**Kick-off: left-cutting tin snips**

Roofers, duct fitters and body repairers cut sheet metal with one hand while the other holds the work. They need a pair of hand snips that cuts straight lines and left-hand curves. I want us to make 100,000 a year.

What the tool has to do:

- Cut cold-rolled steel sheet up to 1.2 mm thick, from throat to tips, with a squeeze of no more than 350 N at the middle of the hand.
- Cut at least 30 mm in one stroke.
- Take that same 350 N without bending anything, also when the jaws are blocked.
- Open by itself when released. This may add no more than 10 N to the squeeze.
- Lock shut for the tool pouch, and lock and unlock with the thumb of the working hand.
- Measure no more than 275 mm long and 90 mm wide when shut, and weigh no more than 450 g.
- Last 50,000 cuts. The user must be able to take up wear between the blades with ordinary spanners.
- Have cutting edges of 55 to 62 HRC, which our trade buyers specify.
- Keep a wet or oily glove from sliding toward the blades.
- Hang from a 4 mm hook.
- Have red grips, the trade's colour for left-cutting snips.

The tool works outdoors and lives in damp vans. Users can be expected to wipe and oil it.

We are a hand-tool works, so dies and moulds are normal for us at this volume. Two limits apply. A steel piece gets one hardening heat, with no second local hardening of an edge. We also have no stress-relieving step for cold-formed parts.

The designer's answer:

**Enough force at the tips**

I start with the force on the sheet. Two crossing edges shear a small triangle, so the force is about τt²/(2 tan α). I take τ = 320 MPa for cold-rolled steel and t = 1.2 mm. With convex edges on both jaws I can hold the crossing angle between about 14 and 23 degrees. That gives some 920 N at 30 mm from the blade pivot and 580 N at the tips, 57 mm out. I double both for friction and for bending the strip aside: 1,850 N and 1,160 N.

The simplest layout is a single pivot. At the full 275 mm, with 57 mm of jaw and the hand's centre 42 mm from the rear end, the hand has a 176 mm lever. The tips then need 1,160 × 57/176 = 376 N, which is over the limit with the length used up.

So I use compound levers. The two handles are pinned to each other 22.5 mm behind the blade pivot, and each is pinned to one blade's tail, 51.5 mm behind the blade pivot and 12 mm off the centre line. The hand sits 129.5 mm behind the handle pivot and the tails 29 mm behind it, which gives 4.5 to 1. The blades add 51.5/57 at the tips, for 4.0 in all, and 51.5/30 at 30 mm, for 7.7. The hand needs about 290 N and 240 N. The handle pivot is fixed to neither blade, because it shifts about 2 mm as the tool opens, so both tails arch round it.

The price is handle travel. The handles open 33 degrees to open the jaws 17.6. At that opening the edges cross 23 mm from the pivot, which leaves 34 mm of edge. A 1.2 mm sheet enters only to where the edges stand 1.2 mm apart, 1.2/tan 16° = 4 mm further out, so it gets about 30 mm of cut. The open grips measure about 130 mm across at the middle of the hand. Opening them less would fall short of the 30 mm minimum, so I keep the full travel.

The worst load is a 350 N squeeze on something hard in the open throat. The hand's lever is then 116 mm and the tail's 24.4 mm, so each tail takes 350 × 116/24.4 = 1.66 kN. The edges take 1.66 × 49/23 = 3.5 kN, and the blade pivot takes the sum, 5.2 kN.

**Blades side by side, handles nearly in line**

The blades are 7 mm thick and slide on each other, so their tails naturally lie 7 mm apart. I could leave both flat and offset the handles to match. The stack at the handle pivot would then be 18.2 mm, and the two halves of the squeeze would run 7 mm out of line. Instead I step the far blade's tail up by 4.9 mm. The handles then sit only 2.1 mm apart, their ears interleave in a 13.3 mm stack, and one handle shape turned over serves both sides.

Both blades are 60WCrV8. One heat in the cheaper 42CrMo4 gives 55 HRC, the bottom of the buyers' range, so normal scatter would put some blades under it. 60WCrV8 has more carbon and comes out near 58 HRC after one hardening and a temper at 200 °C. It costs more and is less tough.

The tails are about 13 mm deep at their necks: 1,660 × 33/(7 × 13²/6) is about 280 MPa, or 300 after draft. The step adds a local peak, so the faced underside of that tail meets it in a 2 mm fillet. I estimate 700 MPa there, still to be tested, against a yield above 1,500 MPa for this steel at 58 HRC.

The edges are ground to a 75 degree wedge, with serrations 0.15 mm deep so the sheet doesn't slide forward. From 28 mm ahead of the pivot each mating face leans toward the other, by 0.04 mm at the tip, so the jaws spring slightly and keep their edges pressed together.

The centre bolt has a ground 7.96 mm journal. It passes through the near blade and 1.8 mm into a socket in the far one, so the thread is spared the direct shear. Shear is 5,200/49.8 = 104 MPa; bearing in the socket is 5,200/(1.8 × 7.96) = 363 MPa. The thread sets the drag between the blades and a jam nut holds the setting.

Each handle is a channel of 2 mm S355, 7.2 mm wide inside where it straddles its tail, so that the pin is held on both sides. The worst section is about 42 mm ahead of the hand: 350 × 42 over a modulus of 79 mm³ gives 186 MPa against a yield of 355.

**Opening, stopping and locking**

A torsion spring sits round the handle pivot. The inner ears leave 5.1 mm; a coil of 1.9 mm wire with about one and a half turns stands 4.9 mm high, so another turn won't fit. With short legs that coil has a rate of 206,000 × 1.9⁴/(10.8 × 11 × 1.58)/360 = 40 N·mm per degree. Over 45 degrees of wind that means more than 2,600 MPa in the wire. So I run the legs 133 mm back inside the handles and let them flex too. I estimate 15.7 N·mm per degree. At the closing stop, 47 degrees of wind make 738 N·mm, or 5.7 N at the hand. The wire sees 32 × 738/(π × 1.9³) × 1.15 = 1,260 MPa.

Opening ends when the front edge of each channel's back meets a shoulder on its tail. Closing ends when a toe on the near tail meets the lower handle's rim.

The latch is a 1.5 mm plate on the upper tail's screw. It hooks round a collar on the lower one, where the spring holds it behind a 0.5 mm lip. A full squeeze brings the collar 1 mm closer and frees it. A wave washer gives it drag, and a spring pin stops it after 49 degrees.

**Making and assembling it**

The blades are drop forged with 5 degrees of draft and 1 mm of stock on the faces, annealed so that they can be cut, machined, hardened through once, tempered, and ground. The handles are blanked and pressed. Their holes are pierced after forming, and 0.1 mm gaps leave room for the electrocoat. The latch comes from a progressive die and is case hardened. The screws and centre bolt are cold headed, with plain shoulders wherever something turns. The grips are moulded in red thermoplastic rubber over a long side core, so the pocket tapers along one straight line. They grip the shank 0.35 mm tight on each side and lock over three barbs. Nuts, wave washer and spring pin are bought.

Assembly starts with the handles, the spring between their ears, and the first screw. The grips are pushed on. With the handles held shut, the tails slide in, far blade first. Then come the centre bolt and jam nut, the washer and latch, and the last two screws. The nuts tighten against the screws' shoulders, so the joints stay free.

**Check against the memo**

- 1.2 mm steel at 350 N: 290 N at the tips by calculation; to be tested, as are left curves.
- Cut per stroke: not shown. About 30 mm in 1.2 mm sheet leaves nothing over the 30 mm asked, so the jaws must be lengthened and the squeeze at the tips worked out again.
- Strength at 350 N: met by calculation for the tails' necks, at 300 MPa against more than 1,500, and the handles, at 186 MPa against 355. The centre bolt is worked out only in shear and bearing, so its bending, the far tail's fillet, the closing stop and the blocked-jaw case are to be tested.
- Self-opening: the added squeeze is met, at 5.7 N against 10. I estimate the spring beats the blades' drag by only 1.3 times, so opening is to be tested.
- Thumb lock: the catch works on paper; reach in gloves is to be tested.
- Size and mass: met, at 248 mm, 80 mm over the horns and 390 g, against 275 mm, 90 mm and 450 g.
- 50,000 cuts: to be tested. The spring is the doubt, since its wire is highly stressed and not stress relieved. Its grade must be fixed, and its fatigue worked out for a swing from about 320 to 1,260 MPa, before release.
- Wear adjustment: met; bolt and jam nut both take a 7/16 inch (11.1 mm) spanner.
- Edge hardness: met by the steel's usual figure, 58 HRC; a scatter of 2 either way gives 56 to 60, inside the range. Because this steel is less tough, sample blades must pass the load test of the far tail's fillet as well as a hardness test before release.
- Glove: horns and collars stand ahead of the hand; to be tested.
- Hook and colour: met; the eye in the lower grip is over 5 mm wide for the 4 mm hook, and both grips are red.

Three weaknesses remain that the memo sets no figure for. The 130 mm open span is a long reach for small hands; it stays open until our trade buyers have been asked what span they accept. The blades are bare steel and will rust if the user doesn't oil them. The spring is bare too, with its legs inside the handles where no cloth reaches, so it must change to pre-galvanised wire.

design.py (build123d, millimetres) builds the pieces and their assembly, and ends with product, the parts list, where each made piece names the folder of its shop programs. Its other words: bodies: what moves as one, the first standing still; joins: how the copies of a body hold; joints: a tree, each at 0 in the pose drawn; after: joints that move first; holds_by: the pair that keeps a setting, or hand, or load; flexible: thin and springy; stops: copies that meet at the end of a range; loops: pins that close a linkage; springs: their two ends; order: each copy with the way it comes from, and how far; show: about six seconds of the product at work; stands: false if it is held, hung or bolted down; yearly: how many are made in a year; spec: the ratings, loads, sizes and flows of such a product.

FILE: design.py
"""Left-cutting compound-lever aviation snips, shut and latched."""
import math
from functools import cache
from itertools import accumulate

from build123d import *


# Linkage. The blade pivot is the origin, and the blades meet on z = 0.
PIVOT = (22.5, 0)  # handle pivot
TAIL = (51.5, 12)  # upper tail pivot; the lower one is its mirror image
OPEN = 33  # degrees that the handles open
SQUEEZE = 2  # degrees from latched to the closing stop
REAMED, PUNCHED = 6.1, 6.2  # pin holes in the tails, and in handles and latch
PLAY = 0.1
STOP_PLAY = 0.08  # room for burr and paint at the stops

# Blades. Outlines are corners (x, y, radius).
BLADE_T = 7
TIP_T, TIP_X, TAPER_X = 3.5, -54.5, -12  # the jaws thin toward their tips
BOW, BOW_FROM, JAW_L = 0.04, 28, 57  # each tip is set so far past z = 0: the jaws spring apart and press their edges together with 35 to 50 N
PARTING, DRAFT, ROUND = 1.2, 5, 2  # the dies part this far from the mating face
FACE_STOCK, EDGE_STOCK = 1, 0.2
EDGE_ANGLE = 75  # the wedge of a cutting edge
TOOTH_PITCH, TOOTH_DEPTH, TOOTH_FROM, TEETH = 0.64, 0.15, 7, 56  # serration
SHOULDER_X = 46.4
SHOULDER_Y, SHOULDER_R, UNDERCUT = 19.4, 2, 2  # the milled open stop is relieved at its foot
FORGED_X = SHOULDER_X + FACE_STOCK
NEAR_OUTLINE = [(TIP_X, 15.6, 3), (TIP_X, 23.5, 3), (-12.5, 8.4, 6), (7, 21.1, 60), (29, 26, 90), (FORGED_X, 25.8, 2.6),
                (FORGED_X, 18.3, 2), (57.8, 18.3, 6), (57.8, 7, 6), (43, 0.6, 3), (35.5, 2.6, 3), (29.5, 10.5, 5), (19, 11.5, 9),
                (11.6, 4, 10), (10.8, -7, 10), (0, -13.5, 13), (-24, -2.7, 150)]
NEAR_EDGE = [(-60, 19.4, 0), (-39.5, 16, 130), (-13.5, 7, 6), (-2, 22, 0), (-60, 32, 0)]  # the room in front of the cutting edge
NEAR_CREST = [(-62, 13, 0), (-41, 10.6, 130), (-14.5, 0.4, 8), (4, 22, 0), (-62, 34, 0)]  # the same at the top of the slope
FAR_OUTLINE = [(TIP_X, 21.2, 3.8), (4, 14.8, 12), (12, 6, 10), (12, -5, 8), (19, -10.4, 8), (40, -9, 20), (51, -5, 8), (57.8, -7, 4),
               (57.8, -18.3, 6), (FORGED_X, -18.3, 2), (FORGED_X, -25.8, 2.6), (29, -26, 70), (8, -19.2, 50),
               (-12, -4.4, 12), (-24, 0, 20), (TIP_X, 12.8, 3)]
FAR_EDGE = [(-60, 21, 0), (-36, 7, 90), (-14, 0, 5), (-8, -14, 0), (-60, -14, 0)]
FAR_CREST = [(-60, 26.5, 0), (-35, 12, 90), (-10, 4.5, 8), (-3, -16, 0), (-62, -16, 0)]
FAR_LAND = [(-53, 24, 0), (-47.5, 15.6, 6), (-11, 5.5, 8), (6, 19, 0), (6, 34, 0), (-53, 34, 0)]  # the forged face falls away behind the ground land
FAR_BACK = [(-51, 25, 0), (-46, 22, 6), (-11, 16.5, 8), (2, 21, 0), (2, 32, 0), (-51, 32, 0)]
CRANK_TURN, CRANK_FROM, CRANK_TO = -22, 18.5, 26  # the far tail steps up into its handle
LENGTHWISE = Plane.XZ.rotated((0, 0, CRANK_TURN))  # along the jaws and the crank
FACE_TO = CRANK_FROM - FACE_STOCK * math.sqrt(3)  # the mating face runs out into the crank at 30 degrees
SEAT_FROM, SEAT_R = CRANK_TO - 2, 2  # the tail's underside is faced from here on, with a fillet at the step
TOE_ALONG, TOE_L = 27.5, 20  # the closing stop is milled so far along the handle's rim
BOLT_HOLE, SOCKET_DEPTH = 8, 2.5  # the bolt's ground bore runs through the near blade and so deep into the far one

# Handles. Rows are (x, y of the back, width).
SHEET = 2
CHANNEL = BLADE_T + 2 * PLAY
WIDTH = CHANNEL + 2 * SHEET
NOSE = [(15.2, -8.8, 7.4), (15.2, 5.6, 7.4)]
BACK_FROM, BACK_R = 19.5, 4  # height on the shoulder at which the back begins, and the fillet there
FLARE = [(10, 26.6, WIDTH), (78.5, 21.7, WIDTH), (82.5, 21.6, 13.2)]
SHANK = [FLARE[-1], (101, 23.5, 12.7), (119, 25.4, 12.2), (137, 26.4, 11.7), (155, 26.5, 11.2), (173, 27.1, 10.7), (191, 28.8, 10.2)]
RIM_KNEE, RIM_END = (114, 14.9), (187, 24)  # the open edge of the shank
BARB_FROM, BARB_PITCH, BARBS, BARB_L, BARB_H = 20, 14, 3, 5, 0.8  # teeth on that edge lock into grooves in the grip
PUSH_ON = 6.5  # degrees; the line along which a grip goes on
UPPER_Z = BLADE_T / 2
STAGGER = SHEET + PLAY  # the ears interleave
LOWER_Z = UPPER_Z - STAGGER
CRANK = BLADE_T - STAGGER

# Grips. Rows are (x, inner y, outer y, thickness).
GRIP = [(81, 5.9, 23, 17.2), (93, 7.9, 25.2, 17), (105, 10.2, 27.6, 16.8), (117, 12.4, 29.5, 16.5), (131, 14.4, 30.5, 16.2),
        (146, 14.7, 29.6, 15.8), (161, 14.3, 28.7, 15.6), (174, 15.6, 29.6, 15.4), (183, 17.4, 30.7, 15), (188.5, 19.2, 31.2, 14),
        (191.8, 21.4, 30.8, 11.2), (193.2, 23.8, 29.7, 7), (193.6, 25.7, 28.3, 3)]
# Half the section, as shares of depth and thickness.
GRIP_SECTION = [(0, 0), (0.008, 0.27), (0.04, 0.43), (0.16, 0.492), (0.35, 0.5), (0.55, 0.48), (0.75, 0.4), (0.93, 0.22), (1, 0)]
GRAIN_FROM, GRAIN_TO, GRAIN_STEPS, GRAIN_ROWS = 118, 186, 64, 7  # leather grain
GRAIN_PITCH, GRAIN_R, GRAIN_DEPTH = 2.2, 1.3, 0.16
GRIP_END = 195.1  # a small land for the gate, along the push-on line
GRIP_FIT = 0.35  # the pocket is so much tighter than the shank on each side
COLLAR_AT, COLLAR_LEAN, COLLAR_T = (88.4, 16), 21, 3.2
COLLAR_L, COLLAR_W = 20.4, 19.4
COLLAR = Plane(Pos(COLLAR_AT) * Rot(0, 0, COLLAR_LEAN) * Plane.YZ.location)
# The trough's rows are (along, floor, width), measured from the push-on line through the origin.
TROUGH = [(94, -1.9, 14), (106, -0.5, 14), (118, 0.3, 14), (130, 0.6, 13.5), (142, 0.7, 13), (154, 0.7, 12.5), (166, 0.7, 12), (178, 0.3, 11.5), (190, -3.6, 11)]
PAD_AT, PAD_R = (124.5, 5.8), 7  # a low dome in the trough
SHORT_TROUGH = [*TROUGH[:5], (154, 0.3, 12.5), (166, -4.8, 12)]
# Horns. Rows are (y, front x, rear x, thickness).
THUMB_HORN = [(19.5, 88.5, 111, 14), (23, 88.6, 107, 12), (26.5, 90.3, 102.6, 9), (30, 91, 98.6, 7.4), (35, 90.9, 96.6, 6.6),
              (38.5, 90.9, 95.4, 6), (40.1, 91.6, 94.5, 4.6), (40.6, 92.5, 93.6, 2.4)]
FINGER_HORN = [(22.5, 98, 122, 11.5), (25.5, 101.2, 118, 9.6), (28.5, 104.3, 114, 7.8), (31.5, 105.1, 111.2, 7), (35, 104.9, 109.9, 6.6),
               (38, 104.9, 109.1, 6), (39.4, 105.5, 108.3, 4.6), (39.9, 106.3, 107.5, 2.4)]
LOOP = [(161, 17, 1.2), (187.6, 7.3, 5.5), (191.2, 24, 1.2), (161, 21, 1.2)]
LOOP_EYE = [(177, 13.6, 2), (186, 10.9, 3.5), (188.2, 20.4, 1), (176.4, 18, 1)]
LOOP_T = 3.6

# Latch, about its pivot. The lip of its notch catches the collar 0.5 deep, and a full squeeze frees it with 0.5 to spare.
LATCH_T, LATCH_R = 1.5, 6.7
LATCH = [(-LATCH_R, -2, 8), (-5.1, -9, 15), (-5.1, -18.4, 2), (4.1, -18.9, 3.8), (4.1, -27.7, 3.7), (-1.2, -27.7, 2), (-2.5, -27, 1),
         (-6, -28.5, 1), (0.3, -37, 1.8), (LATCH_R, -27, 3), (LATCH_R, LATCH_R, 6.6), (-LATCH_R, LATCH_R, 6.6)]
TAB_Y, TAB_L, TAB_H, TAB_R, TAB_BEND_R = -17, 15.5, 4.8, 1.2, 1.2
BEAD_AT, BEAD_L, BEAD_W, BEAD_H = (0, -10.8), 7, 3.6, 1
STOP_AT, STOP_D = (-2.4, -14), 2
STOP_L, STOP_WALL, STOP_SLOT = 4, 0.4, 0.2  # a spring pin in that hole hangs down beside the upper handle's rim
LATCH_SWING = 49  # degrees, until the pin meets the rim
WASHER_GAP = 0.8
LATCH_Z = UPPER_Z + WIDTH / 2 + WASHER_GAP

# Shoulder screws: M5 x 0.8, low domed heads of ISO 7045's diameter, No. 2 cross recess.
# All that turns bears on the plain shoulder, and the nut is tightened against its end.
SCREW_D, SCREW_PITCH, THREAD_L = 5, 0.8, 8
PIN_D, END_PLAY = 6, 0.2
PIN_L = WIDTH + STAGGER + END_PLAY  # through four ears, or through latch, washer and one handle
HEAD_D, HEAD_RIM, HEAD_H = 9.5, 1.2, 3.2
CROSS_L, CROSS_W, CROSS_DEPTH = 4.8, 1.1, 2.5  # the wings take the whole taper of an ISO 4757 No. 2 bit, but their ends are upright
CROSS_CORE, CROSS_POINT = 1.1, 0.6  # radius and depth of the cone that the bit's point seats in
CATCH_D, CATCH_GAP = 7.4, 0.5  # the collar that the latch hooks round, and the room over the latch
CATCH_L = LATCH_Z + LATCH_T + CATCH_GAP - (LOWER_Z + WIDTH / 2)
CATCH_END = CATCH_L + WIDTH + END_PLAY
PIVOT_SHANK = [(PIN_D / 2, 0), (PIN_D / 2, -PIN_L)]  # corners (r, z)
CATCH_SHANK = [(CATCH_D / 2, 0), (CATCH_D / 2, -CATCH_L), (PIN_D / 2, -CATCH_L), (PIN_D / 2, -CATCH_END)]
RELIEF_W, RELIEF_DEPTH, POINT = 1.2, 0.6, 0.6  # the groove that a thread runs out into, and the chamfer at its tip

# Centre bolt and jam nut: 1/4-28 UNF, 7/16 inch across flats. The bolt sets the blades' drag in the far blade's thread; the nut locks it.
BOLT_D, BOLT_PITCH, BOLT_L, BOLT_AF, BOLT_HEAD, JAM_H = 6.35, 0.907, 20, 11.1, 4, 4
JOURNAL_D, JOURNAL_L = BOLT_HOLE - 0.04, BLADE_T + 1.8  # ground; it bears in both blades and keeps the cut's load off the thread
RIB_FROM, RIB_TO, RIB_W, RIB_H = 2.5, 4.3, 0.6, 0.2

# Return spring: a torsion spring round the handle pivot, drawn as it sits under load
WIRE, COIL_R, COIL_PITCH = 1.9, 5.5, 1.92
LEG_LEAN, LEG_L, LEG_R, FOOT_L = 14, 28, 5, 5
HOCK = (45, 12)  # from the coil's centre; here the leg turns to run along the channel
COIL_TURNS = 1.5 + LEG_LEAN / 180
COIL_H = COIL_TURNS * COIL_PITCH
PRELOAD = 12  # degrees between the feet that it is still wound at the open stop: 190 N mm there and 700 shut
KNEE_FREE, HOCK_FREE = 6, 8  # the long legs flex too, so each knee and hock is formed so many degrees further outward than it sits

FLOOR = BOLT_L - BLADE_T


def rounded(corners):
    """A flat shape through corners (x, y, radius)."""
    with BuildSketch() as shape:
        with BuildLine():
            FilletPolyline([c[:2] for c in corners], radius=[c[2] for c in corners], close=True)
        make_face()
    face = shape.face()
    return face if face.normal_at().Z > 0 else -face


def slope(lower, z0, upper, z1):
    """The ruled solid between two outlines."""
    return Solid.make_loft([Pos(0, 0, z0) * lower.outer_wire(), Pos(0, 0, z1) * upper.outer_wire()], ruled=True)


def along(start, end):
    """The place at one point whose x axis runs toward another."""
    return Pos(start[:2]) * Rot(0, 0, math.degrees(math.atan2(end[1] - start[1], end[0] - start[0])))


def linkage(swing):
    """Where the near blade and the upper handle lie when the handles are open by so many degrees."""
    arm = (Vector(TAIL) - Vector(PIVOT)).rotate(Axis.Z, swing / 2)
    blade = Rot(0, 0, math.degrees(math.asin(arm.Y / math.hypot(*TAIL)) - math.atan2(TAIL[1], TAIL[0])))
    return blade, blade * Pos(TAIL) * blade.inverse() * Rot(0, 0, swing / 2) * Pos(-Vector(TAIL))


def drafted(outline, z0, z1, angle):
    """A plate that has its outline at the parting."""
    with BuildPart() as plate:
        extrude(Pos(0, 0, z0) * rounded(outline), z1 - z0)
        draft([f for f in plate.faces() if abs(f.normal_at().Z) < 0.1], Plane.XY.offset(PARTING), angle)
    return plate.part


def blank(outline, edge, crest):
    """A flat blade as forged, mating side down, with stock on that side and on the edge."""
    flank = Face(rounded(edge).outer_wire().offset_2d(-EDGE_STOCK, Kind.INTERSECTION))
    under = drafted(outline, -FACE_STOCK, PARTING, -DRAFT)
    with BuildPart() as blade:
        add(drafted(outline, 0, BLADE_T + 1, DRAFT))
        with BuildSketch(Plane.XZ):
            with BuildLine():
                jaw = TangentArc((TAPER_X, BLADE_T), (TIP_X - 1, TIP_T), tangent=(-1, 0))
                Polyline(jaw @ 1, (TIP_X - 1, 0), (70, 0), (70, BLADE_T), jaw @ 0)
            make_face()
        extrude(amount=40, both=True, mode=Mode.INTERSECT)
        crown = [e for f in blade.faces() if f.normal_at().Z > 0.9 for e in f.edges()]
        fillet([e for e in crown if crown.count(e) == 1], ROUND)
        split(bisect_by=Plane.XY.offset(PARTING))
        add(under.fillet(ROUND, under.edges().group_by(Axis.Z)[0]))
        add(slope(flank, PARTING, rounded(crest), BLADE_T + 0.1), mode=Mode.SUBTRACT)
        extrude(Pos(0, 0, PARTING) * flank, PARTING + 2 * FACE_STOCK, dir=(0, 0, -1), taper=-DRAFT, mode=Mode.SUBTRACT)
    return blade.part


def edge_line(edge):
    """A cutting edge, from ahead of the tip to the throat, just under the bowed face."""
    with BuildLine() as line:
        FilletPolyline([c[:2] for c in edge[:4]], radius=[c[2] for c in edge[1:3]])
    return Wire(line.wire().order_edges()[:3]).translate((0, 0, -2 * BOW))


def notches(edge, side):
    """Place, way along the edge and way into the metal for each notch; side is 1 where the metal lies to the left."""
    line = edge_line(edge)
    spots = [(TOOTH_FROM + k * TOOTH_PITCH) / line.length for k in range(TEETH)]
    return [(line @ u, line % u, (line % u).rotate(Axis.Z, 90 * side)) for u in spots]


def edge_bevel(edge, side):
    """What the wheels take off along a cutting edge: the bevel, then the serration."""
    lean = math.tan(math.radians(90 - EDGE_ANGLE))
    line = edge_line(edge)
    ends = [line @ u - (line % u).rotate(Axis.Z, 90 * side) * 3 for u in (1, 0)]
    room = Face(Wire([*line.edges(), *Wire.make_polygon([line @ 1, *ends, line @ 0], close=False).edges()]))
    cuts = [extrude(room, BLADE_T, dir=(0, 0, 1), taper=EDGE_ANGLE - 90, mode=Mode.PRIVATE)]
    for at, way, inward in notches(edge, side):
        up = inward * lean + Vector(0, 0, 1)
        vee = [at + inward * TOOTH_DEPTH, *(at + way * k * TOOTH_PITCH * 0.45 - inward * TOOTH_DEPTH / 4 for k in (-1, 1))]
        cuts.append(Solid.extrude(Face(Wire.make_polygon([p - up / 2 for p in vee])), up * 5))
    return cuts


def bowed(side):
    """Two corners (along, z) of a mating face: ahead of the tip, and where the bow begins; side is 1 for the near blade."""
    return (BOW_FROM - 2 * JAW_L, -2 * side * BOW), (-BOW_FROM, 0)


@cache
def near_forging():
    return blank(NEAR_OUTLINE, NEAR_EDGE, NEAR_CREST)


def toe_face():
    """The stop face on the near blade's toe lies along the lower handle's rim when the snips are squeezed shut."""
    blade, handle = linkage(-SQUEEZE)
    over = Rot(180, 0, 0)
    return blade.inverse() * over * handle * along(NOSE[0], RIM_KNEE) * Pos(TOE_ALONG, -STOP_PLAY) * over


def shoulder_cut(side):
    """What the mill takes off a tail's shoulder; side is 1 for the upper tail."""
    foot = Vector(SHOULDER_X + SHOULDER_R, side * SHOULDER_Y)
    with BuildPart() as cut:
        with BuildSketch():
            for way in (Vector(0, side * 10), Vector(-UNDERCUT, 0)):
                SlotCenterPoint(foot + way / 2, foot, 2 * SHOULDER_R)
        extrude(amount=2 * BLADE_T, both=True)
    return cut.part


def make_near_blade():
    with BuildPart() as blade:
        add(near_forging())
        with BuildSketch(LENGTHWISE):  # mating face
            Polygon((-80, -BLADE_T), (80, -BLADE_T), (80, 0), *reversed(bowed(1)), align=None)
        extrude(amount=50, both=True, mode=Mode.SUBTRACT)
        add([*edge_bevel(NEAR_EDGE, -1), shoulder_cut(1)], mode=Mode.SUBTRACT)
        with Locations(toe_face()):  # closing stop
            Box(TOE_L, 5, BLADE_T, align=(Align.CENTER, Align.MAX, Align.MIN), mode=Mode.SUBTRACT)
        with Locations((0, 0, BLADE_T)):
            Hole(BOLT_HOLE / 2)
        with Locations((*TAIL, BLADE_T)):
            Hole(REAMED / 2)
    return blade.part


def across(at):
    """The plane across the far tail, so far along the crank."""
    return Plane.YZ.rotated((0, 0, CRANK_TURN)).offset(at)


def cranked(flat):
    """The same shape with all behind the crank stepped up."""
    front, rest = flat.split(across(CRANK_FROM), Keep.BOTTOM), flat.split(across(CRANK_FROM), Keep.TOP)
    ramp, tail = rest.split(across(CRANK_TO), Keep.BOTTOM), rest.split(across(CRANK_TO), Keep.TOP)
    lift = CRANK - FACE_STOCK
    rise, way = lift / (CRANK_TO - CRANK_FROM), across(0).z_dir
    shear = Matrix([[1, 0, 0, 0], [0, 1, 0, 0], [rise * way.X, rise * way.Y, 1, -rise * CRANK_FROM]])
    return front + ramp.transform_geometry(shear) + Pos(0, 0, lift) * tail


@cache
def far_blank():
    """The far blade as forged, without its crank."""
    with BuildPart() as blade:
        add(blank(FAR_OUTLINE, FAR_EDGE, FAR_CREST).mirror(Plane.XY))
        add(slope(rounded(FAR_BACK), 0.1 - PARTING, rounded(FAR_LAND), FACE_STOCK + 0.1), mode=Mode.SUBTRACT)
    return blade.part


def make_far_blade():
    with BuildPart() as blade:
        add(cranked(far_blank()))
        with BuildSketch(LENGTHWISE):  # mating face and tail seat
            Polygon(*bowed(-1), (FACE_TO, 0), (CRANK_FROM, FACE_STOCK), (CRANK_FROM, CRANK), (-80, CRANK), align=None)
            with Locations((SEAT_FROM, CRANK - BLADE_T)):
                RectangleRounded(50, BLADE_T, SEAT_R, align=(Align.MIN, Align.MAX))
        extrude(amount=40, both=True, mode=Mode.SUBTRACT)
        add([cut.mirror(Plane.XY) for cut in edge_bevel(FAR_EDGE, 1)], mode=Mode.SUBTRACT)
        add(shoulder_cut(-1), mode=Mode.SUBTRACT)
        CounterBoreHole(BOLT_D / 2, BOLT_HOLE / 2, SOCKET_DEPTH)  # tapped 1/4-28 UNF
        with Locations((TAIL[0], -TAIL[1], CRANK)):
            Hole(REAMED / 2)
    return blade.part


def arch(rows, inset=0, ruled=False):
    """A round-backed bar through rows (x, y of the back, width), flat-sided down past the centre line."""
    sections = []
    for x, back, width in rows:
        r, y = width / 2 - inset, back - width / 2
        with BuildLine(Plane.YZ.offset(x)) as section:
            ThreePointArc((y, r), (y + r, 0), (y, -r))
            Polyline((y, -r), (-45, -r), (-45, r), (y, r))
        sections.append(section.wire())
    return Solid.make_loft(sections, ruled)


def channel(inset):
    """The handle's form, so far inside its outer face."""
    return arch(FLARE, inset, ruled=True) + arch(SHANK, inset)


def handle_outline():
    """The back's front edge lies on the tail's shoulder when the snips are wide open."""
    blade, handle = linkage(OPEN)
    low, high = [(handle.inverse() * blade * Pos(SHOULDER_X + STOP_PLAY, y)).position for y in (BACK_FROM, 35)]
    barbs = [(along(RIM_KNEE, RIM_END) * Pos(BARB_FROM + k * BARB_PITCH + u, v)).position
             for k in reversed(range(BARBS)) for u, v in ((BARB_L, 0), (BARB_H / 2, -BARB_H), (0, 0))]
    return [*NOSE, (low.X, low.Y, BACK_R), (high.X, high.Y, 0), (RIM_END[0], high.Y, 0), (*RIM_END, 0), *((p.X, p.Y, 0) for p in barbs), (*RIM_KNEE, 100)]


def make_handle():
    with BuildPart() as handle:
        add(channel(0))
        add(channel(SHEET), mode=Mode.SUBTRACT)
        extrude(rounded(handle_outline()), WIDTH, both=True, mode=Mode.INTERSECT)
        with BuildSketch():
            with Locations(PIVOT, TAIL):
                Circle(PUNCHED / 2)
        extrude(amount=WIDTH, both=True, mode=Mode.SUBTRACT)
    return handle.part


def grip_section(inner, outer, thickness):
    ring = GRIP_SECTION + [(u, -v) for u, v in GRIP_SECTION[-2:0:-1]]
    points = [(inner + u * (outer - inner), v * thickness) for u, v in ring[4:] + ring[:4]]
    return Wire([Edge.make_spline(points, periodic=True, parameters=list(range(len(points) + 1)))])


def skin(rows, count):
    """Rows at even steps on smooth curves through the given ones, each row four sizes."""
    steps = list(accumulate(map(math.dist, rows, rows[1:]), initial=0))
    curves = [Edge.make_spline([(s, *row[k:k + 2]) for s, row in zip(steps, rows)], parameters=steps) for k in (0, 2)]
    spots = [[c.geom_adaptor().Value(steps[-1] * i / count) for c in curves] for i in range(count + 1)]
    return [(a.Y(), a.Z(), b.Y(), b.Z()) for a, b in spots]


def horn(rows):
    with BuildPart() as guard:
        for y, front, rear, thickness in skin(rows, 16):
            with BuildSketch(Plane.XZ.offset(-y)):
                with Locations(((front + rear) / 2, 0)):
                    RectangleRounded(rear - front, thickness, 0.42 * min(rear - front, thickness))
        loft()
    return guard.part


def hanging_loop():
    with BuildPart() as loop:
        extrude(rounded(LOOP), LOOP_T / 2, both=True)
        extrude(rounded(LOOP_EYE), LOOP_T, both=True, mode=Mode.SUBTRACT)
        fillet(loop.edges().filter_by(Plane.XY), 1)
    return loop.part


@cache
def grip_pocket():
    """The room for the shank, a little tight all round."""
    return arch(SHANK, GRIP_FIT) & extrude(Pos(0, GRIP_FIT) * rounded(handle_outline()), WIDTH, both=True, mode=Mode.PRIVATE)


def trough(lower):
    """The hollow along a grip's inner side."""
    return Rot(0, 0, PUSH_ON) * (arch(SHORT_TROUGH if lower else TROUGH) - Pos(PAD_AT) * Solid.make_sphere(PAD_R))

def grain():
    """Staggered dimples over the back of a grip."""
    dimples = []
    for k, (x, *row) in enumerate(skin(GRIP, GRAIN_STEPS)):
        if GRAIN_FROM < x < GRAIN_TO:
            ring = grip_section(*row)
            crest = ring.param_at_point((row[1], 0))
            for step in range(-GRAIN_ROWS + k % 2, GRAIN_ROWS + 1, 2):
                u = crest + step * GRAIN_PITCH / 2 / ring.length
                out = (ring % u).rotate(Axis.Z, 90)
                centre = ring @ u + out * (GRAIN_R - GRAIN_DEPTH)
                dimples.append(Solid.make_sphere(GRAIN_R, Plane((x, centre.X, centre.Y), x_dir=(0, out.X, out.Y), z_dir=(1, 0, 0))))
    return dimples


@cache
def grip_body():
    with BuildPart() as body:
        add(Solid.make_loft([Plane.YZ.offset(x) * grip_section(*row) for x, *row in skin(GRIP, 44)]))
        split(bisect_by=COLLAR)
        split(bisect_by=Plane.YZ.rotated((0, 0, PUSH_ON)).offset(GRIP_END), keep=Keep.BOTTOM)
        add(grain(), mode=Mode.SUBTRACT)
    return body.part


@cache
def solid_grip(lower):
    with BuildPart() as grip:
        add(grip_body())
        collar = extrude(Face(COLLAR * grip_section(-COLLAR_L / 2, COLLAR_L / 2, COLLAR_W)), COLLAR_T / 2, both=True, mode=Mode.PRIVATE)
        add(collar.fillet(0.8, [e for e in collar.edges() if e.is_closed]))
        add(horn(FINGER_HORN if lower else THUMB_HORN))
        if lower:
            add(hanging_loop())
    return grip.part


def make_upper_grip():
    with BuildPart() as grip:
        add(solid_grip(False))
        add([grip_pocket(), trough(False)], mode=Mode.SUBTRACT)
    return grip.part


def make_lower_grip():
    with BuildPart() as grip:
        add(solid_grip(True))
        add([grip_pocket(), trough(True)], mode=Mode.SUBTRACT)
    return grip.part


def make_latch():
    with BuildPart() as latch:
        extrude(rounded(LATCH), LATCH_T)
        with BuildSketch(Plane.XZ.offset(-TAB_Y)):  # thumb tab
            with BuildLine():
                FilletPolyline((LATCH_R - 1, LATCH_T), (LATCH_R + TAB_BEND_R, LATCH_T), (LATCH_R + TAB_BEND_R, TAB_H), radius=TAB_BEND_R)
                offset(amount=LATCH_T, side=Side.RIGHT)
            make_face()
        extrude(amount=TAB_L / 2, both=True)
        fillet(latch.edges().filter_by(Axis.X).group_by(Axis.Z)[-1], TAB_R)
        for z, mode in ((LATCH_T, Mode.ADD), (0, Mode.SUBTRACT)):  # stiffening bead
            with BuildSketch(Plane.XY.offset(z)):
                with Locations(BEAD_AT):
                    SlotOverall(BEAD_L + 2 * BEAD_H, BEAD_W + 2 * BEAD_H, rotation=90)
            extrude(amount=BEAD_H, taper=45, mode=mode)
        with Locations((0, 0, TAB_H)):
            Hole(PUNCHED / 2)
        with Locations((*STOP_AT, TAB_H)):
            Hole(STOP_D / 2)
    return latch.part


def cross():
    with BuildSketch() as recess:
        Rectangle(CROSS_L, CROSS_W)
        Rectangle(CROSS_W, CROSS_L)
        chamfer([v for v in recess.vertices() if Vector(v).length < CROSS_W], 0.5)
    return recess.face()


def threaded_end(shoulder, size, length):
    """The corners (r, z) of a thread that follows a shoulder at this z: relief groove, thread and point."""
    r, start, end = size / 2, shoulder - RELIEF_W, shoulder - length
    return [(r - RELIEF_DEPTH, shoulder), (r - RELIEF_DEPTH, start), (r, start), (r, end + POINT), (r - POINT, end), (0, end)]


def screw_section(shank):
    """Half the section of a screw whose plain shank runs through these corners (r, z), from the head down."""
    with BuildSketch() as half:
        with BuildLine():
            dome = TangentArc((0, HEAD_H), (HEAD_D / 2, HEAD_RIM), tangent=(1, 0))
            Polyline(dome @ 1, (HEAD_D / 2, 0), *shank, *threaded_end(shank[-1][1], SCREW_D, THREAD_L), dome @ 0)
        make_face()
        fillet([v for v in half.vertices() if v.X > HEAD_D / 2 - 0.01], 0.4)
    return half.face()


def screw(shank):
    with BuildPart() as body:
        revolve(Plane.XZ * screw_section(shank), Axis.Z)
        extrude(Pos(0, 0, HEAD_H - CROSS_DEPTH) * cross(), CROSS_DEPTH, dir=(0, 0, 1), mode=Mode.SUBTRACT)
        with Locations((0, 0, HEAD_H - CROSS_DEPTH - CROSS_POINT / 2)):
            Cone(0, CROSS_CORE, CROSS_POINT, mode=Mode.SUBTRACT)
    return body.part


def make_pivot_screw():
    return screw(PIVOT_SHANK)


def make_catch_screw():
    return screw(CATCH_SHANK)


def hexagon(flats, height):
    """A hexagon on z = 0, with its top corners turned off."""
    with BuildPart() as body:
        with BuildSketch():
            RegularPolygon(flats / 2, 6, major_radius=False)
        extrude(amount=height)
        Cone(flats / 2 - 0.2 + height * math.sqrt(3), flats / 2 - 0.2, height, align=(Align.CENTER, Align.CENTER, Align.MIN), mode=Mode.INTERSECT)
    return body.part


def ribs(to=RIB_TO):
    """The six ribs on the head of a grade 8 bolt."""
    with BuildSketch() as marks:
        with PolarLocations(RIB_FROM, 6):
            Rectangle(to - RIB_FROM, RIB_W, align=(Align.MIN, Align.CENTER))
    return marks.sketch


def make_centre_bolt():
    with BuildPart() as bolt:
        add(hexagon(BOLT_AF, BOLT_HEAD))
        with BuildSketch(Plane.XZ):
            Polygon((0, 0), (JOURNAL_D / 2, 0), (JOURNAL_D / 2, -JOURNAL_L), *threaded_end(-JOURNAL_L, BOLT_D, BOLT_L - JOURNAL_L), align=None)
        revolve()
        extrude(Pos(0, 0, BOLT_HEAD) * ribs(), RIB_H)
    return bolt.part


def make_jam_nut():
    with BuildPart() as nut:
        add(hexagon(BOLT_AF, JAM_H))
        with Locations((0, 0, JAM_H)):
            Hole(BOLT_D / 2)
    return nut.part


def make_lock_nut():
    """ISO 7040 M5."""
    with BuildPart() as nut:
        add(hexagon(8, 4.7))
        Cylinder(3.75, 6.2, align=(Align.CENTER, Align.CENTER, Align.MIN))
        fillet(nut.edges().group_by(Axis.Z)[-1], 0.6)
        with Locations((0, 0, 6.2)):
            Hole(SCREW_D / 2)
    return nut.part


def make_wave_washer():
    # DIN 137 M6: squeezed into WASHER_GAP, but drawn flat
    with BuildPart() as washer:
        with BuildSketch():
            Circle(6)
            Circle(3.2, mode=Mode.SUBTRACT)
        extrude(amount=0.5)
    return washer.part


def make_stop_pin():
    """Slotted spring pin, ISO 8752."""
    with BuildPart() as pin:
        with BuildSketch():
            Circle(STOP_D / 2)
            Circle(STOP_D / 2 - STOP_WALL, mode=Mode.SUBTRACT)
            Rectangle(STOP_D, STOP_SLOT, align=(Align.MIN, Align.CENTER), mode=Mode.SUBTRACT)
        extrude(amount=-STOP_L)
    return pin.part


def spring_leg():
    """The centre line of the upper leg: under the toe, round the tail, and along the channel until its foot lies in the back."""
    x, back, width = SHANK[4]
    seat = math.sqrt((width - 2 * SHEET - WIRE) ** 2 - (COIL_H - STAGGER) ** 2) / 2
    hip, knee = [Vector(u, COIL_R).rotate(Axis.Z, -LEG_LEAN) for u in (0, LEG_L)]
    heel = Vector(x - PIVOT[0], back - width / 2 + seat)
    with BuildLine() as leg:
        FilletPolyline(hip, knee, HOCK, heel, heel + Vector(FOOT_L, 0), radius=LEG_R)
    return Pos(0, 0, COIL_H / 2) * leg.wire()


def make_spring():
    leg = spring_leg()
    with BuildPart() as spring:
        coil = Rot(0, 0, LEG_LEAN - 90) * Edge.make_helix(COIL_PITCH, COIL_H, COIL_R, (0, 0, -COIL_H / 2), lefthand=True)
        path = Wire([*(Rot(180, 0, 0) * leg).edges(), coil, *leg.edges()])
        with BuildSketch(Plane(path @ 0, z_dir=path % 0)):
            Circle(WIRE / 2)
        sweep(path=path)
    return spring.part


if __name__ == "__main__":
    handle, pivot_screw, lock_nut = make_handle(), make_pivot_screw(), make_lock_nut()
    base, over = Pos(0, 0, FLOOR), Rot(180, 0, 0)
    upper, lower = base * Pos(0, 0, UPPER_Z), base * Pos(0, 0, LOWER_Z) * over
    assembly = Compound(children=[
        base * make_far_blade(),  # Far blade-1
        base * make_near_blade(),  # Near blade-1
        base * Pos(0, 0, BLADE_T) * Rot(0, 0, 15) * make_centre_bolt(),  # Centre bolt-1
        base * Pos(0, 0, -BLADE_T) * over * make_jam_nut(),  # Jam nut-1
        upper * handle,  # Handle-1
        lower * handle,  # Handle-2
        upper * make_upper_grip(),  # Upper grip-1
        lower * make_lower_grip(),  # Lower grip-1
        base * Pos(*PIVOT, (UPPER_Z + LOWER_Z) / 2) * make_spring(),  # Spring-1
        upper * Pos(*PIVOT, WIDTH / 2) * Rot(0, 0, 12) * pivot_screw,  # Pivot screw-1
        base * Pos(*TAIL, LATCH_Z + LATCH_T) * pivot_screw,  # Pivot screw-2
        lower * Pos(*TAIL, -WIDTH / 2 - CATCH_L) * over * Rot(0, 0, 45) * make_catch_screw(),  # Catch screw-1
        lower * Pos(*PIVOT, WIDTH / 2 + END_PLAY) * lock_nut,  # Lock nut-1
        upper * Pos(*TAIL, -WIDTH / 2) * over * lock_nut,  # Lock nut-2
        lower * Pos(*TAIL, WIDTH / 2 + END_PLAY) * lock_nut,  # Lock nut-3
        upper * Pos(*TAIL, WIDTH / 2) * make_wave_washer(),  # Wave washer-1
        base * Pos(*TAIL, LATCH_Z) * make_latch(),  # Latch-1
        base * Pos(*TAIL, LATCH_Z + LATCH_T) * Pos(STOP_AT) * make_stop_pin(),  # Stop pin-1
    ])

Z = [0, 0, 1]
A, B, C, D = [0, 0, FLOOR], [*PIVOT, FLOOR], [*TAIL, FLOOR], [TAIL[0], -TAIL[1], FLOOR]
foot = spring_leg() @ 1 + Vector(PIVOT)
SPRING_Z = FLOOR + (UPPER_Z + LOWER_Z) / 2
jaws_shut, jaws_open = [2 * linkage(swing)[0].orientation.Z for swing in (-SQUEEZE, OPEN)]
tail_range = [(jaws_open - OPEN) / 2, (jaws_shut + SQUEEZE) / 2]
unlatched = {"latch": LATCH_SWING}
push_x, push_y = math.cos(math.radians(PUSH_ON)), math.sin(math.radians(PUSH_ON))

product = {
    "name": "Left-cutting aviation snips, 250 mm",
    "yearly": 100000,
    "pieces": {
        "Far blade": {"folder": "far_blade", "material": "alloy steel 60WCrV8", "finish": "bright steel",
                      "threads": [{"male": False, "d": BOLT_D, "pitch": BOLT_PITCH, "from": [0, 0, -SOCKET_DEPTH], "to": [0, 0, -BLADE_T]}]},
        "Near blade": {"folder": "near_blade", "material": "alloy steel 60WCrV8", "finish": "bright steel"},
        "Handle": {"folder": "handle", "material": "structural steel S355", "finish": "black paint"},
        "Upper grip": {"folder": "upper_grip", "material": "TPE", "finish": "#b01c2e plastic"},
        "Lower grip": {"folder": "lower_grip", "material": "TPE", "finish": "#b01c2e plastic"},
        "Latch": {"folder": "latch", "material": "steel DC01", "finish": "nickel"},
        "Spring": {"folder": "spring", "material": "spring steel", "finish": "bright steel", "flexible": True},
        "Pivot screw": {"folder": "pivot_screw", "material": "bolt steel 23MnB4", "finish": "nickel",
                        "threads": [{"male": True, "d": SCREW_D, "pitch": SCREW_PITCH, "from": [0, 0, -PIN_L - RELIEF_W], "to": [0, 0, -PIN_L - THREAD_L]}]},
        "Catch screw": {"folder": "catch_screw", "material": "bolt steel 23MnB4", "finish": "nickel",
                        "threads": [{"male": True, "d": SCREW_D, "pitch": SCREW_PITCH, "from": [0, 0, -CATCH_END - RELIEF_W], "to": [0, 0, -CATCH_END - THREAD_L]}]},
        "Centre bolt": {"folder": "centre_bolt", "material": "bolt steel 23MnB4", "finish": "nickel",
                        "threads": [{"male": True, "d": BOLT_D, "pitch": BOLT_PITCH, "from": [0, 0, -JOURNAL_L - RELIEF_W], "to": [0, 0, -BOLT_L]}]},
        "Jam nut": {"bought": "hexagon jam nut 1/4-28 UNF, ASME B18.2.2", "material": "steel", "finish": "nickel",
                    "threads": [{"male": False, "d": BOLT_D, "pitch": BOLT_PITCH, "from": [0, 0, 0], "to": [0, 0, JAM_H]}]},
        "Lock nut": {"bought": "ISO7040 M5"},
        "Wave washer": {"bought": "DIN137 M6"},
        "Stop pin": {"bought": "slotted spring pin ISO 8752 2 x 4", "material": "spring steel", "finish": "blackened steel"},
    },
    # The M5 screws with their nuts, and the washer, are free to turn in their places; each is counted with one handle
    "bodies": {
        "far blade": ["Far blade-1", "Centre bolt-1", "Jam nut-1"],
        "near blade": ["Near blade-1"],
        "lower handle": ["Handle-2", "Lower grip-1", "Catch screw-1", "Lock nut-3", "Pivot screw-1", "Lock nut-1"],
        "upper handle": ["Handle-1", "Upper grip-1", "Pivot screw-2", "Lock nut-2", "Wave washer-1"],
        "latch": ["Latch-1", "Stop pin-1"],
    },
    "joins": [["Upper grip-1", "Handle-1", "press"], ["Lower grip-1", "Handle-2", "press"],  # stretched over the shank and its barbs
              ["Stop pin-1", "Latch-1", "press"]],
    "joints": [
        {"name": "jaws", "type": "hinge", "on": "far blade", "moves": "near blade", "at": A, "axis": Z, "range": [jaws_shut, jaws_open], "after": unlatched},
        {"name": "tail", "type": "hinge", "on": "far blade", "moves": "lower handle", "at": D, "axis": Z, "range": tail_range, "after": unlatched},
        {"name": "handles", "type": "hinge", "on": "lower handle", "moves": "upper handle", "at": B, "axis": Z, "range": [-SQUEEZE, OPEN], "after": unlatched},
        {"name": "latch", "type": "hinge", "on": "upper handle", "moves": "latch", "at": C, "axis": Z, "range": [0, LATCH_SWING], "after": {"handles": -SQUEEZE},
         "holds_by": ["Wave washer-1", "Latch-1"]},
    ],
    "loops": [{"between": ["near blade", "upper handle"], "at": C, "axis": Z}],
    "stops": [{"joint": "handles", "at": OPEN, "between": ["Handle-1", "Near blade-1"]},
              {"joint": "handles", "at": OPEN, "between": ["Handle-2", "Far blade-1"]},
              {"joint": "handles", "at": -SQUEEZE, "between": ["Handle-2", "Near blade-1"]},
              {"joint": "latch", "at": 0, "between": ["Latch-1", "Catch screw-1"]},
              {"joint": "latch", "at": LATCH_SWING, "between": ["Stop pin-1", "Handle-1"]}],
    "springs": [{"copy": "Spring-1", "from": ["lower handle", [foot.X, -foot.Y, SPRING_Z - foot.Z]], "to": ["upper handle", [foot.X, foot.Y, SPRING_Z + foot.Z]]}],
    "order": [
        {"put": ["Handle-2"]},
        {"put": ["Spring-1"], "from": [0, 1, 0], "travel": 35},
        {"put": ["Handle-1"], "from": [0, 1, 0], "travel": 40},
        {"put": ["Pivot screw-1"], "from": Z, "travel": 25},
        {"put": ["Lock nut-1"], "from": [0, 0, -1], "travel": 12},
        {"put": ["Lower grip-1"], "from": [push_x, -push_y, 0], "travel": 105},
        {"put": ["Upper grip-1"], "from": [push_x, push_y, 0], "travel": 105},
        {"put": ["Far blade-1"], "path": [[-12, -2, 0], [-30, -30, 0]]},
        {"put": ["Near blade-1"], "path": [[-12, 3, 0], [-30, 30, 0]]},
        {"put": ["Centre bolt-1"], "from": Z, "travel": 25},
        {"put": ["Jam nut-1"], "from": [0, 0, -1], "travel": 12},
        {"put": ["Wave washer-1"], "from": Z, "travel": 10},
        {"group": "latch", "steps": [{"put": ["Latch-1"]}, {"put": ["Stop pin-1"], "from": Z, "travel": 8}]},
        {"put": ["@latch"], "from": Z, "travel": 15},
        {"put": ["Pivot screw-2", "Catch screw-1"], "from": Z, "travel": 28},
        {"put": ["Lock nut-2", "Lock nut-3"], "from": [0, 0, -1], "travel": 12},
    ],
    "show": [{"move": {"handles": -SQUEEZE}, "seconds": 0.4}, {"move": {"latch": LATCH_SWING}, "seconds": 0.8}, {"move": {"handles": OPEN}, "seconds": 1},
             {"move": {"handles": 3}, "seconds": 1}, {"move": {"handles": OPEN}, "seconds": 0.8}, {"move": {"handles": -SQUEEZE}, "seconds": 1},
             {"move": {"latch": 0}, "seconds": 0.8}, {"move": {"handles": 0}, "seconds": 0.3}],
    "stands": False,
    "spec": {"size": [248, 80, None], "grams": 390,
             "work": [{"drive": "handles", "by": "hand", "out": "jaws", "travel": 18, "newtons": 45000}],
             "loads": [{"on": "Upper grip-1", "newtons": 378, "way": [0, -1, 0], "at": [152, 29, FLOOR + UPPER_Z]}]},
}
